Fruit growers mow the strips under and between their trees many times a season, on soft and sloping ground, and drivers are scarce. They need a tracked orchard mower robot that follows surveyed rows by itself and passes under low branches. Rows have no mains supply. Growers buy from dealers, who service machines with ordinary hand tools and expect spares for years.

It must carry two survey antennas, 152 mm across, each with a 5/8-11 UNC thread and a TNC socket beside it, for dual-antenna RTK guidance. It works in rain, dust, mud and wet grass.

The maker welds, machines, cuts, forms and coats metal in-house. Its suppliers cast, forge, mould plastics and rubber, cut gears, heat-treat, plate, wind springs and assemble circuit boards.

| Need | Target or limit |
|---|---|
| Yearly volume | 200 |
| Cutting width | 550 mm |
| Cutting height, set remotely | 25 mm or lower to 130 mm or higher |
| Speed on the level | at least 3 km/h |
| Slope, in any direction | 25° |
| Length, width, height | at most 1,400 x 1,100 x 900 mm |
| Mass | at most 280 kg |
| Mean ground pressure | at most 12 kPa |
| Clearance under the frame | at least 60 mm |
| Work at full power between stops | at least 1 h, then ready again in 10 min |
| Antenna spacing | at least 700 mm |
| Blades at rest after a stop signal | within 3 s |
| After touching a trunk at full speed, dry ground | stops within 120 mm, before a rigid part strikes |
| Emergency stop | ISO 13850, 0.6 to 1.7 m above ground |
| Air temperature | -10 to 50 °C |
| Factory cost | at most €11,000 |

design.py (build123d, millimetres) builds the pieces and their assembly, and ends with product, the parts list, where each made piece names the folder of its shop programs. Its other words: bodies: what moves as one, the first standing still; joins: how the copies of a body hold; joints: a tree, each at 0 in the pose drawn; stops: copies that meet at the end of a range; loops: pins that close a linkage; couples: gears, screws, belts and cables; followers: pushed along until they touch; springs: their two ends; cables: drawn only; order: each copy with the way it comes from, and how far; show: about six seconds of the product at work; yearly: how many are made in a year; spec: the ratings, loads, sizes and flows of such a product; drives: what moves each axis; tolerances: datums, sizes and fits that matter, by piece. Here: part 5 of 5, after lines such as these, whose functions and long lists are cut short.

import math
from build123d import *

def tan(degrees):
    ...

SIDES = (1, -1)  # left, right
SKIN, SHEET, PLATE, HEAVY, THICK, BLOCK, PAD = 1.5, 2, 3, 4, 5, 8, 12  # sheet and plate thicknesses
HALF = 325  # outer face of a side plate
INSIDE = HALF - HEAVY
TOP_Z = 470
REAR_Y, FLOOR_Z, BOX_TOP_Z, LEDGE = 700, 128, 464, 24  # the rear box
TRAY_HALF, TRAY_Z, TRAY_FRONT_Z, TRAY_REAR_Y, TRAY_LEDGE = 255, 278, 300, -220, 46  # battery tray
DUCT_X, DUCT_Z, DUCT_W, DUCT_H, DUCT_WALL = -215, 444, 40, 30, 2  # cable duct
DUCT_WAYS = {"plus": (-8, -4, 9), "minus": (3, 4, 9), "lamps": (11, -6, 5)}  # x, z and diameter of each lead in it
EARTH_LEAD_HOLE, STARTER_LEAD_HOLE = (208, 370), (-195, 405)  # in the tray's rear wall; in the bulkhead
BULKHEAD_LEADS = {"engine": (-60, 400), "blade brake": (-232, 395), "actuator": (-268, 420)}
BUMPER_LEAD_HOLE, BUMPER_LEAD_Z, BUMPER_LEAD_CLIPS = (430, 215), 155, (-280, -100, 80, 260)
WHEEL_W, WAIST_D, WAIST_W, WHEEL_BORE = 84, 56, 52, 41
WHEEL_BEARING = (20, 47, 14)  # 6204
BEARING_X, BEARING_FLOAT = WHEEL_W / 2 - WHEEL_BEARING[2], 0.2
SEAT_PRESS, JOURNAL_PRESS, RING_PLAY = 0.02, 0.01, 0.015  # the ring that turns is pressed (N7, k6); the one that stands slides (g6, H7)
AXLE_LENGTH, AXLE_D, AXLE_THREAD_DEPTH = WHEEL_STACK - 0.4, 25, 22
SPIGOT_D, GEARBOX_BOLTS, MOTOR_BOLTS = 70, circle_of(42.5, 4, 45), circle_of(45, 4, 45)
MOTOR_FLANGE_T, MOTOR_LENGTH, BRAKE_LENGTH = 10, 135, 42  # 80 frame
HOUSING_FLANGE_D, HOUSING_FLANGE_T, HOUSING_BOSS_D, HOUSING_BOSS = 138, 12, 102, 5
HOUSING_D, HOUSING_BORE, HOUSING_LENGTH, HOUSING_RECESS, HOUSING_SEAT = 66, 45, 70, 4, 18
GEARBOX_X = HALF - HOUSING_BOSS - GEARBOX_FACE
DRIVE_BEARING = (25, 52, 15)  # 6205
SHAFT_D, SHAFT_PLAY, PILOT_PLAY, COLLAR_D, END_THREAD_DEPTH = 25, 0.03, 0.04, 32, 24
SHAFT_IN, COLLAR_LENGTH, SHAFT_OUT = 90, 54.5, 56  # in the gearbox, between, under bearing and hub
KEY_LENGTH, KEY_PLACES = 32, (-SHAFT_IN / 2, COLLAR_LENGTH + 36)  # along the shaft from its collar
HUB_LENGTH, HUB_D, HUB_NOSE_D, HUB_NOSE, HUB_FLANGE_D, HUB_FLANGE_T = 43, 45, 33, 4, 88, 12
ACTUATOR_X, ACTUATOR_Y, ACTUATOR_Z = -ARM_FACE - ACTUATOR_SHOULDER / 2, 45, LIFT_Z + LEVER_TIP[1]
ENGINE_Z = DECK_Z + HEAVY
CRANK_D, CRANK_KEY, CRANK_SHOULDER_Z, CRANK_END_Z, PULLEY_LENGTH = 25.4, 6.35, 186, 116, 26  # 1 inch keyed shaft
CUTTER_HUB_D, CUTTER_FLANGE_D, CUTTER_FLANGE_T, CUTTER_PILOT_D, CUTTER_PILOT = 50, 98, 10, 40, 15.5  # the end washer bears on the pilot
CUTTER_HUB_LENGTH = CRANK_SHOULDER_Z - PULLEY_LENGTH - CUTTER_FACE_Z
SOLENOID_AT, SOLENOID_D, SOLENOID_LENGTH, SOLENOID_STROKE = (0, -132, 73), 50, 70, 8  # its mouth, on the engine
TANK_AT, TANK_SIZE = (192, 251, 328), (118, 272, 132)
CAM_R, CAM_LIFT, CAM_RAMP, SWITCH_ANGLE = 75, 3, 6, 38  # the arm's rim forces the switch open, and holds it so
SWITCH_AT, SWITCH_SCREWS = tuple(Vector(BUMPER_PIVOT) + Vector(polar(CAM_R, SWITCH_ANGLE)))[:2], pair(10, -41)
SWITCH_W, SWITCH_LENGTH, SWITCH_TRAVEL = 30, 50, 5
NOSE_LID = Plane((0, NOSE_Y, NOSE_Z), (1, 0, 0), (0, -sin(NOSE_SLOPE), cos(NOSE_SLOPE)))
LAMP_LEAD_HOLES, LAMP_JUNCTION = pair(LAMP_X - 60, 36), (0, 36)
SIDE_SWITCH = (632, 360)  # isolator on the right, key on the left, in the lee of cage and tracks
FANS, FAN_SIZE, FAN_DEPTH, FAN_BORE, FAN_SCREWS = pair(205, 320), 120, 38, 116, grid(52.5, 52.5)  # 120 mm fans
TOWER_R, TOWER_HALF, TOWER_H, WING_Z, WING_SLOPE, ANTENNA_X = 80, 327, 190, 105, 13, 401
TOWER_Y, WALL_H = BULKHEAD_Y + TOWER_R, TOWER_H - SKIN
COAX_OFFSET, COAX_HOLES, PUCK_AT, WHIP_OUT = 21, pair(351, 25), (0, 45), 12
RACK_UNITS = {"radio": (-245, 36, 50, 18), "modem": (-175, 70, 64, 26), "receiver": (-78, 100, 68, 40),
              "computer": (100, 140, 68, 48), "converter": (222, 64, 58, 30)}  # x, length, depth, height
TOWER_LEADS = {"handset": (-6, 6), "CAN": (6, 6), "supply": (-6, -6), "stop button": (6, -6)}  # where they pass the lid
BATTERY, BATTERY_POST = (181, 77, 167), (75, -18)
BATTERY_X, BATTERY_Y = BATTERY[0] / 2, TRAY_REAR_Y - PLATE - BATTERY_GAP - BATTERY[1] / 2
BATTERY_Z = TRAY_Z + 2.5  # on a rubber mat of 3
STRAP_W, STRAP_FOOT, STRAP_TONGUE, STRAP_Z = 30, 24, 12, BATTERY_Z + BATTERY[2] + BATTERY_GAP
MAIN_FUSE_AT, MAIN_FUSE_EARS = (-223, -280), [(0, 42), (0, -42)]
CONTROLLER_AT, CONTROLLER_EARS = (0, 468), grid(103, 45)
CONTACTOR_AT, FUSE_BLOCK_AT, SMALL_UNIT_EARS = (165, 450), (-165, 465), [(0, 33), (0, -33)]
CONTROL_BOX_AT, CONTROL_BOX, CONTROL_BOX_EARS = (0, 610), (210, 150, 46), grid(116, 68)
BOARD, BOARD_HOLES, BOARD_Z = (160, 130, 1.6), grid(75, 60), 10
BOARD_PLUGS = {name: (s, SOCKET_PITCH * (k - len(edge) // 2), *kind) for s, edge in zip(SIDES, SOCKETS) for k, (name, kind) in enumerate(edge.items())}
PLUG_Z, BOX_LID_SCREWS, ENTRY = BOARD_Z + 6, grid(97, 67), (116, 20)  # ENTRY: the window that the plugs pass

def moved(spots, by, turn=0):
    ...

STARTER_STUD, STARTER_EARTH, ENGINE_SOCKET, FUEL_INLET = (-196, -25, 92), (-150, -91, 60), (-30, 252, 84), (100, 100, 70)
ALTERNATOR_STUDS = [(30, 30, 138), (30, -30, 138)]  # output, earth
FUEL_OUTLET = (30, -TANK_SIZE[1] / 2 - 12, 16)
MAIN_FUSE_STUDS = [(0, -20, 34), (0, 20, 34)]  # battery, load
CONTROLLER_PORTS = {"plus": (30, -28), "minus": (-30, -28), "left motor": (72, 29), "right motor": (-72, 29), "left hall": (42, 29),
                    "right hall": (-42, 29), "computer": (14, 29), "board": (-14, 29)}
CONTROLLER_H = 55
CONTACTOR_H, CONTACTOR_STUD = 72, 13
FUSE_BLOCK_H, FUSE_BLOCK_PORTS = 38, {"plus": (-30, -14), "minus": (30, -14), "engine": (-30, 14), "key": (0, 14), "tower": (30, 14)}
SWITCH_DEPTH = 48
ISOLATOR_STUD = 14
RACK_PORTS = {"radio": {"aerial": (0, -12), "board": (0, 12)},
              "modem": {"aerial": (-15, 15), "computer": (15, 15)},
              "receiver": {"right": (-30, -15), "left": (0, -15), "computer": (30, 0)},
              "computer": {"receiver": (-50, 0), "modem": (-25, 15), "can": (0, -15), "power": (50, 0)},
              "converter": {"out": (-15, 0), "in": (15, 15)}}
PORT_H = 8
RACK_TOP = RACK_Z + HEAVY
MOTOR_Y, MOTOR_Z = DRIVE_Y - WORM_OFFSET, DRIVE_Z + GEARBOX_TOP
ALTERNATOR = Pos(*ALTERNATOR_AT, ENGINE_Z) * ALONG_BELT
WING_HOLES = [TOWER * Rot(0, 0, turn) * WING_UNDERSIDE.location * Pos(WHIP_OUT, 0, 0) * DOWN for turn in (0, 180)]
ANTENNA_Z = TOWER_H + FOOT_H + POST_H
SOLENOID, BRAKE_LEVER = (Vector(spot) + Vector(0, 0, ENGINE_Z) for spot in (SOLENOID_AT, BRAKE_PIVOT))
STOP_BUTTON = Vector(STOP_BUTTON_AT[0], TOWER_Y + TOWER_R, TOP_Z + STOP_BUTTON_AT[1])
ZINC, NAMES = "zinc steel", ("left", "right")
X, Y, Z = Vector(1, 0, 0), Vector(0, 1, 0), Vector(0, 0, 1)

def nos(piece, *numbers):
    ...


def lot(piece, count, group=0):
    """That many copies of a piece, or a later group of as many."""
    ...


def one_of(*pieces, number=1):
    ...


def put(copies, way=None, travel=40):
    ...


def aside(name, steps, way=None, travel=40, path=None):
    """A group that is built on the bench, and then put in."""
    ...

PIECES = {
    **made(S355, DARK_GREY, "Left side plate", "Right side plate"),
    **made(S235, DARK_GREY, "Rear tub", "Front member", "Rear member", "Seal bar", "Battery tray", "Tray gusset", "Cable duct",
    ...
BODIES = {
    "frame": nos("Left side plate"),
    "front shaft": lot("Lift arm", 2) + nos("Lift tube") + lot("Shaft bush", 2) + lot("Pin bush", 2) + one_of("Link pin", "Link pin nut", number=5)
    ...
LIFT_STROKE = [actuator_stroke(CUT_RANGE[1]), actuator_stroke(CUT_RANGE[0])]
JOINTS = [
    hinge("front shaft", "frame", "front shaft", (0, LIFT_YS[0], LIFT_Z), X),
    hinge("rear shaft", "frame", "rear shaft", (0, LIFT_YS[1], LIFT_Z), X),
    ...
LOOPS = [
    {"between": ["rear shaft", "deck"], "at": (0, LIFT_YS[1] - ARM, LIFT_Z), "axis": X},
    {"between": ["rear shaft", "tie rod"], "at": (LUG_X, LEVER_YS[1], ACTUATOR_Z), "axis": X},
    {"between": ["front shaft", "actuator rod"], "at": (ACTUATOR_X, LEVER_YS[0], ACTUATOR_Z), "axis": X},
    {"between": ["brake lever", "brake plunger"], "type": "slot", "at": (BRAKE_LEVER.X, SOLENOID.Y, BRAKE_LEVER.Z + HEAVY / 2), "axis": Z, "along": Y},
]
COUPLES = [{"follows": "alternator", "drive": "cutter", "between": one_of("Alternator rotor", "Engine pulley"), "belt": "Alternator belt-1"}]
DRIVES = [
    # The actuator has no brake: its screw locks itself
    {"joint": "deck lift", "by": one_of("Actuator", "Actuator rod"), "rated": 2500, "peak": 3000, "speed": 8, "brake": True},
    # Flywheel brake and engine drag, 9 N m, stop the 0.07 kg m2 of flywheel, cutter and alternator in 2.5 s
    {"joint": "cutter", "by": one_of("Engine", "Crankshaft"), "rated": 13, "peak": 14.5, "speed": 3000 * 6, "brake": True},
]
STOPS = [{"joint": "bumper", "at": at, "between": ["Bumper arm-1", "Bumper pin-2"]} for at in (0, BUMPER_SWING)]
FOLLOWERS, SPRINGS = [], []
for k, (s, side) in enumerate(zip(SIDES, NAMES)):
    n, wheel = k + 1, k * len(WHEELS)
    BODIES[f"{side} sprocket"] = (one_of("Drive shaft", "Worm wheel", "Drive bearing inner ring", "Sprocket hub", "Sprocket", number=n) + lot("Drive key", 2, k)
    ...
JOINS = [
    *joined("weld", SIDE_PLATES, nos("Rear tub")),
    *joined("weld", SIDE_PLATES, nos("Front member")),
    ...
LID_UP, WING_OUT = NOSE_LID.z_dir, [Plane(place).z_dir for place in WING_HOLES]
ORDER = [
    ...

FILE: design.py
    *aside("nose", [
        put(nos("Nose cover")), put(lot("Nose clinch nut", 4) + lot("Terminal pad", 3), -Z, 10), put(lot("Nose clinch nut", 4, 1), -LID_UP, 10),
        put(lot("Skin grommet", 2), LID_UP, 10), put(nos("Lamp junction"), -LID_UP, 10), put(nos("Junction screw"), LID_UP, 20),
        *[step for k, side in enumerate(NAMES) for step in aside(f"{side} lamp", [
            put(one_of("Lamp", "Lamp reflector", "Lamp lens", number=k + 1)),
            *[put(nos(piece, 2 * k + end + 1), X * s, 20) for piece in ("Lamp bracket", "Lamp screw") for end, s in enumerate(SIDES)]], LID_UP)],
        put(lot("Bracket screw", 4), LID_UP, 20),
    ], -Y, 130),
    put(lot("Nose screw", 4), -Y, 25), put(lot("Cover screw", 4), Z, 20),
    {"put": nos("Guard"), "path": [-20 * Y, 65 * Z, -160 * Y]}, put(lot("Guard screw", 2), -Y, 20), put(lot("Ear screw", 2), Z, 20),
    put(lot("Antenna foot", 2), Z), put(lot("Antenna post", 2), Z), *[put(one_of("GNSS antenna", "Antenna plug", number=n), Z) for n in (1, 2)],
    {"put": lot("Track", 2), "in_place": "wound"},  # endless: levered over the wheels with the idler run back
]


# ---------------------------------------------------------------- Cables
def cable(d, finish, *corners):
    """A cable through corners, each rounded to 3.4 diameters. A corner lies on the frame, or is (body, point)."""
    bodies = [corner[0] if isinstance(corner[0], str) else "frame" for corner in map(tuple, corners)]
    points = [Vector(corner[1] if body != "frame" else corner) for body, corner in zip(bodies, corners)]
    ways = [(b - a).normalized() for a, b in zip(points, points[1:])]
    through = [[bodies[0], points[0], ways[0]]]
    for body, point, before, after in zip(bodies[1:], points[1:], ways, ways[1:]):
        reach = 3.4 * d * tan(before.get_angle(after) / 2)
        through += [[body, point - before * reach, before], [body, point + after * reach, after]]
    return {"d": d, "finish": finish, "through": through + [[bodies[-1], points[-1], ways[-1]]]}


def drop(at, spot, z, height):
    """A terminal on top of a unit, and the corner over it."""
    x, y = at[0] + spot[0], at[1] + spot[1]
    return [(x, y, z), (x, y, height)]


def controller(port, height):
    return drop(CONTROLLER_AT, CONTROLLER_PORTS[port], FLOOR_Z + CONTROLLER_H, height)


def fuses(port, height):
    return drop(FUSE_BLOCK_AT, FUSE_BLOCK_PORTS[port], FLOOR_Z + FUSE_BLOCK_H, height)


def contactor(side, height):
    return drop(CONTACTOR_AT, (side * CONTACTOR_STUD, 0), FLOOR_Z + CONTACTOR_H, height)


def main_fuse(stud, height):
    return drop(MAIN_FUSE_AT, MAIN_FUSE_STUDS[stud], TRAY_Z + MAIN_FUSE_STUDS[stud][2], height)


def rack(name, port, height):
    return drop((RACK_UNITS[name][0], TOWER_Y), RACK_PORTS[name][port], TOP_Z + RACK_TOP + RACK_UNITS[name][3] + PORT_H, height)


def board(plug, x, height=None):
    """From a plug of the control board out through its cable entry, and up."""
    side, y, z = BOARD_PLUGS[plug][0], CONTROL_BOX_AT[1] + BOARD_PLUGS[plug][1], FLOOR_Z + PLUG_Z
    return [(side * (BOARD[0] / 2 - 4), y, z), (side * x, y, z)] + ([(side * x, y, height)] if height else [])


def side_switch(side, up, x):
    """From a terminal of the key switch (left) or the isolator (right) inwards."""
    y, z = SIDE_SWITCH[0], SIDE_SWITCH[1] + up
    return [(side * ((HALF if side > 0 else INSIDE) - SWITCH_DEPTH), y, z), (x, y, z)]


def through_bulkhead(hole, behind=426, ahead=360):
    return [(hole[0], y, hole[1]) for y in (behind, ahead)]


def in_duct(lead, y):
    return DUCT_X + DUCT_WAYS[lead][0], y, DUCT_Z + DUCT_WAYS[lead][1]


def through_lid(lead, z):
    return TOWER_LEADS[lead][0], TOWER_Y + TOWER_LEADS[lead][1], z


def on_deck(*points):
    return [("deck", point) for point in points]


def on_engine(spot):
    return Vector(spot) + ENGINE_Z * Z


def on_nose(x, height):
    return NOSE_LID.from_local_coords((x, LAMP_JUNCTION[1], height))


POST_X, POST_Y, POST_Z = BATTERY_X + BATTERY_POST[0], BATTERY_Y + BATTERY_POST[1], BATTERY_Z + BATTERY[2] + 6
LINK_X, SOCKET_X = BATTERY_X - BATTERY_POST[0] - 7, GEARBOX_X - 46
CHARGE_STUD, EARTH_STUD = ((ALTERNATOR * Pos(stud)).position for stud in ALTERNATOR_STUDS)
STARTER, RETURN, HARNESS, INLET = map(on_engine, (STARTER_STUD, STARTER_EARTH, ENGINE_SOCKET, FUEL_INLET))
OUTLET = Vector(TANK_AT) + Vector(FUEL_OUTLET)
LEAD_X, LEAD_Z = EARTH_LEAD_HOLE
COIL_END, FAN_LEAD_X, FAN_LEAD_Y = SOLENOID - SOLENOID_LENGTH * X, FANS[0][0] - FAN_SIZE / 2, REAR_Y - SHEET - FAN_DEPTH / 2
PLUS, MINUS, SIGNAL = "red rubber", "black rubber", "#55585c rubber"

# Rails
#   24 V traction: two 12 V 20 Ah blocks, main fuse 150 A, isolator, contactor, motor controller; 25 mm2, as is the feed of the fuse block.
#   24 V engine: fuse block 80 A, 16 mm2 to the starter, and on from its stud to the 28 V 55 A alternator. The isolator cuts this rail too.
#   24 V control: fuse block 15 A, key switch, control board (5 V and 3.3 V on it).   12 V 5 A: converter in the tower, fused at 5 A.
# Loads and inputs
#   Drive motors, 52 A rated and 100 A for seconds: one channel of the controller each, 3 x 10 mm2; Hall sensors and encoders return to it.
#   Motor brakes 0.5 A, contactor coil 0.25 A, actuator 2.5 A with its potentiometer, lamps 1.5 A, starter solenoid 1.5 A, ignition,
#   the blade brake's solenoid 0.85 A and two fans 0.6 A: control board. The fans run while the key is on.
#   Stop button and both bumper switches: one normally closed chain on the board, which feeds the loads that move anything. Open, it drops
#   the contactor, sets track brakes and blade brake, earths the ignition and cuts the starter; the stop button cuts the deck lift as well.
#   To back off an obstacle, a timed relay feeds contactor and track brakes past the bumper switches: never the engine, nor past the stop button.
#   Starter and alternator have an earth lead, since the deck is coated.
#   Antennas: coax to the RTK receiver. Receiver and modem: data and 12 V from the computer. Computer, controller and board: one CAN bus.
CABLES = [
    cable(9, PLUS, (LINK_X, POST_Y, POST_Z), (-LINK_X, POST_Y, POST_Z)),
    cable(9, PLUS, (-POST_X - 7, POST_Y, POST_Z), *main_fuse(0, POST_Z)[::-1]),
    cable(9, PLUS, main_fuse(1, 0)[0], in_duct("plus", MAIN_FUSE_AT[1] + MAIN_FUSE_STUDS[1][1]), in_duct("plus", SIDE_SWITCH[0]),
          *side_switch(-1, ISOLATOR_STUD, in_duct("plus", 0)[0])[::-1]),
    cable(9, PLUS, *side_switch(-1, -ISOLATOR_STUD, -190), (-100, 585, 300), (110, 585, 270), *contactor(1, 270)[::-1]),
    cable(9, PLUS, *contactor(-1, 240), *controller("plus", 240)[::-1]),
    cable(9, PLUS, Vector(contactor(1, 0)[0]) - Vector(0, 6, 4), (178, 411, 196), (-110, 411, 215), *fuses("plus", 215)[::-1]),
    cable(9, MINUS, (POST_X - 7, POST_Y + 3, POST_Z + 2), (130, -256, STRAP_Z + 8), (-172, -256, STRAP_Z + 8), in_duct("minus", -256),
          in_duct("minus", controller("minus", 0)[0][1]), *controller("minus", DUCT_Z)[::-1]),
    cable(8, PLUS, *fuses("engine", STARTER_LEAD_HOLE[1]), through_bulkhead(STARTER_LEAD_HOLE)[1], (DUCT_X, 290, 423), (DUCT_X, 60, 423),
          (STARTER.X, STARTER.Y, 420), *on_deck(STARTER)),
    cable(8, MINUS, (POST_X + 7, POST_Y, POST_Z), (LEAD_X, POST_Y, POST_Z), (LEAD_X, POST_Y, LEAD_Z), (LEAD_X, -188, LEAD_Z), (215, -160, 450),
          (EARTH_STUD.X, EARTH_STUD.Y, 450), *on_deck(EARTH_STUD)),
    cable(8, MINUS, *on_deck(EARTH_STUD - Vector(0, 4, 4), (EARTH_STUD.X, -150, EARTH_STUD.Z - 4), (120, -150, 214), (-90, -150, 214),
                             (RETURN.X, -150, RETURN.Z), RETURN)),
    cable(8, PLUS, *on_deck(CHARGE_STUD + Vector(0, 4, -4), (CHARGE_STUD.X, 15, CHARGE_STUD.Z - 4), (215, 15, 260), (125, 15, 214), (120, -135, 214),
                            (-60, -135, 208), (-235, -110, 208), (-235, STARTER.Y, STARTER.Z - 4), STARTER - Vector(4, 0, 4))),
    cable(8, "black rubber", OUTLET, (OUTLET.X, 80, OUTLET.Z), (260, 52, 305), *on_deck((215, 55, INLET.Z), (INLET.X, 55, INLET.Z), INLET)),  # the fuel hose, clipped at both ends
    cable(5, MINUS, Vector(controller("minus", 0)[0]) - Vector(7, 0, 4), (-70, 440, 188), *fuses("minus", 188)[::-1]),
    cable(5, SIGNAL, *fuses("key", 250), (-165, 605, 250), (230, 612, 290), *side_switch(1, 4, 230)[::-1]),
    cable(5, SIGNAL, *side_switch(1, -4, 250), (250, SIDE_SWITCH[0], 270), *board("supply", 150, 240)[::-1]),
    cable(5, SIGNAL, *board("stop button", 165, 225), (60, 545, 230), (60, 545, 400), (60, 469, 430), through_lid("stop button", 430),
          through_lid("stop button", 605), (40, 440, 605), (STOP_BUTTON.X, 440, 605), (STOP_BUTTON.X, STOP_BUTTON.Y - 35, 605),
          STOP_BUTTON - Vector(0, 35, 7)),  # under the antenna's lead, and into the switch from below
    cable(5, SIGNAL, *board("contactor", 145), (145, CONTACTOR_AT[1] + 25, FLOOR_Z + PLUG_Z)),
    cable(5, SIGNAL, *controller("board", 205), *board("CAN", 130, 205)[::-1]),
    cable(5, MINUS, *board("fans", 126, 235), (126, FAN_LEAD_Y, 275), (FAN_LEAD_X, FAN_LEAD_Y, 275)),
    cable(5, MINUS, (FAN_LEAD_X, FAN_LEAD_Y, 285), (-FAN_LEAD_X, FAN_LEAD_Y, 285)),
    cable(6, MINUS, *board("actuator", 150, 232), (-225, 500, 232), (-268, 430, 300), *through_bulkhead(BULKHEAD_LEADS["actuator"], 430, 370),
          (-250, 300, 420), (-250, 120, 415), ("actuator", (ACTUATOR_X + 5, 70, ACTUATOR_Z - 40)), ("actuator", (ACTUATOR_X + 5, ACTUATOR_Y - 18, ACTUATOR_Z - 40))),
    cable(6, MINUS, *board("engine", 130, 230), (-100, 426, 250), *through_bulkhead(BULKHEAD_LEADS["engine"], 426, 350), (-150, 330, 430),
          *on_deck((-110, HARNESS.Y + 21, 360), HARNESS + 21 * Y, HARNESS)),
    cable(5, MINUS, *board("blade brake", 180, 275), (-180, 540, 280), (-232, 426, 290), *through_bulkhead(BULKHEAD_LEADS["blade brake"]), (-232, 290, 423),
          (-232, -90, 423), *on_deck((-170, -125, 330), COIL_END - 45 * X, COIL_END)),
    cable(5, MINUS, *board("lamps", 150, 295), (-150, 560, 305), (-208, 425, 305), in_duct("lamps", 425), in_duct("lamps", -250), (-204, -318, 412),
          on_nose(0, -46), on_nose(0, -20 - SKIN)),
    cable(5, SIGNAL, *board("handset", 126, 195), (-40, 545, 195), (-6, 545, 390), through_lid("handset", 430), through_lid("handset", 585),
          *rack("radio", "board", 585)[::-1]),
    cable(5, SIGNAL, *controller("computer", 390), through_lid("CAN", 430), through_lid("CAN", 590), *rack("computer", "can", 590)[::-1]),
    cable(5, SIGNAL, *fuses("tower", 430), through_lid("supply", 430), through_lid("supply", 620), *rack("converter", "in", 620)[::-1]),
    cable(5, SIGNAL, *rack("converter", "out", 570), *rack("computer", "power", 570)[::-1]),
    cable(5, SIGNAL, *rack("receiver", "computer", 570), *rack("computer", "receiver", 570)[::-1]),
    cable(5, SIGNAL, *rack("modem", "computer", 600), *rack("computer", "modem", 600)[::-1]),
    cable(3, MINUS, *drop((0, TOWER_Y), PUCK_AT, TOP_Z + TOWER_H - 12, 615), *rack("modem", "aerial", 615)[::-1]),
    cable(3, MINUS, (WING_HOLES[1] * Pos(0, 0, -9)).position, (WING_HOLES[1] * Pos(0, 0, -35)).position, *rack("radio", "aerial", 610)[::-1]),
]
for k, (s, side) in enumerate(zip(SIDES, NAMES)):
    plug_x, coax_x, coax_y = s * (ANTENNA_X - COAX_OFFSET), COAX_HOLES[k][0], TOWER_Y + COAX_HOLES[k][1]
    lead_x, lead_end = s * (HALF + 4), moved([(-SWITCH_W / 2, 10 - SWITCH_LENGTH)], SWITCH_AT, SWITCH_ANGLE + 90)[0]
    CABLES += [
        cable(16, "#d9661a rubber", *controller(f"{side} motor", 330), (s * SOCKET_X, MOTOR_Y, 330)),
        cable(6, SIGNAL, *controller(f"{side} hall", 372), (s * SOCKET_X, MOTOR_Y, 372)),
        cable(5, MINUS, *board(f"{side} brake", 195, MOTOR_Z + MOTOR_LENGTH + 22), (s * SOCKET_X, MOTOR_Y, MOTOR_Z + MOTOR_LENGTH + 22)),
        cable(5, MINUS, *board(f"{side} bumper", 209), (s * 215, *BUMPER_LEAD_HOLE), (s * 345, *BUMPER_LEAD_HOLE), (s * 345, 380, 190), (lead_x, 330, BUMPER_LEAD_Z),
              (lead_x, -338, BUMPER_LEAD_Z), (lead_x, *lead_end)),
        cable(5, MINUS, on_nose(LAMP_LEAD_HOLES[k][0], 9), on_nose(LAMP_LEAD_HOLES[k][0], -24), on_nose(s * 24, -14)),
        cable(5, MINUS, (plug_x, TOWER_Y, TOP_Z + ANTENNA_Z - 20), (plug_x, TOWER_Y, 705), (coax_x, coax_y, 673), (coax_x, coax_y, 630),
              *rack("receiver", side, 630)[::-1]),
    ]


def fits(datum, *seats):
    """A turned piece with its seats (diameter, z, band about that size); the first is its second datum."""
    features = [{"at": (-d / 2, 0, z), "size": [-band, band], "ra": 0.8} for d, z, band in seats]
    return {"general": "ISO 2768-mK", "datums": [datum, features[0]["at"]], "features": features}


WHEEL_SEATS = [s * (BEARING_X + WHEEL_BEARING[2] / 2) for s in SIDES]
TOLERANCES = {
    **{wheel: fits((WHEEL_BORE / 2 + 1, 0, BEARING_X - BEARING_FLOAT), *[(WHEEL_BEARING[1] - SEAT_PRESS, z, 0.012) for z in WHEEL_SEATS])
       for wheel in ("Idler", "Road roller")},
    "Wheel axle": fits((AXLE_D / 2 - 1, 0, BEARING_X), *[(WHEEL_BEARING[0] - RING_PLAY, z, 0.007) for z in WHEEL_SEATS]),
    "Bearing housing": fits((HOUSING_FLANGE_D / 2 - 4, 0, 0), (DRIVE_BEARING[1] + RING_PLAY, HOUSING_LENGTH - HOUSING_SEAT / 2, 0.015),
                            (SPIGOT_D + PILOT_PLAY, HOUSING_RECESS / 2 - HOUSING_BOSS, 0.023)),
    "Drive shaft": fits((COLLAR_D / 2 - 1, 0, COLLAR_LENGTH), (SHAFT_D + JOURNAL_PRESS, COLLAR_LENGTH + DRIVE_BEARING[2] / 2, 0.007),
                        *[(SHAFT_D - SHAFT_PLAY, z, 0.01) for z in KEY_PLACES]),
    "Sprocket hub": fits((-HUB_NOSE_D / 2 + 1, 0, 0), (SHAFT_D, HUB_LENGTH / 2, 0.016)),
    "Cutter hub": fits((-CUTTER_FLANGE_D / 2 + 4, 0, 0), (CRANK_D + PILOT_PLAY, CUTTER_HUB_LENGTH / 2, 0.016), (CUTTER_PILOT_D, -CUTTER_PILOT / 2, 0.03)),
}

product = {
    "name": "Tracked orchard mower robot",
    "yearly": 200,
    "pieces": PIECES,
    "bodies": BODIES,
    "joins": JOINS,
    "joints": JOINTS,
    "stops": STOPS,
    "loops": LOOPS,
    "couples": COUPLES,
    "followers": FOLLOWERS,
    "springs": SPRINGS,
    "drives": DRIVES,
    "cables": CABLES,
    "tolerances": TOLERANCES,
    "order": ORDER,
    "show": [
        {"move": {"deck lift": LIFT_STROKE[0]}, "seconds": 1.5},
        {"light": True, "seconds": 0.5},
        {"move": {"deck lift": LIFT_STROKE[1] - 10, "cutter": 1440}, "seconds": 1.5},
        {"move": {"left track": 720, "right track": 720, "cutter": 4320}, "seconds": 2, "steady": True},
        {"move": {"left track": 1080, "right track": 360, "cutter": 5760}, "seconds": 1, "steady": True},
    ],
    "spec": {"grams": 230000, "size": [1000, 1254, 802], "volts": 24, "celsius": [-10, 50], "ambient": 65, "use": "vehicle, outdoor",
             "loads": [{"joint": drive["joint"], "newton_metres": drive["peak"]} for drive in DRIVES[1:]]},
}
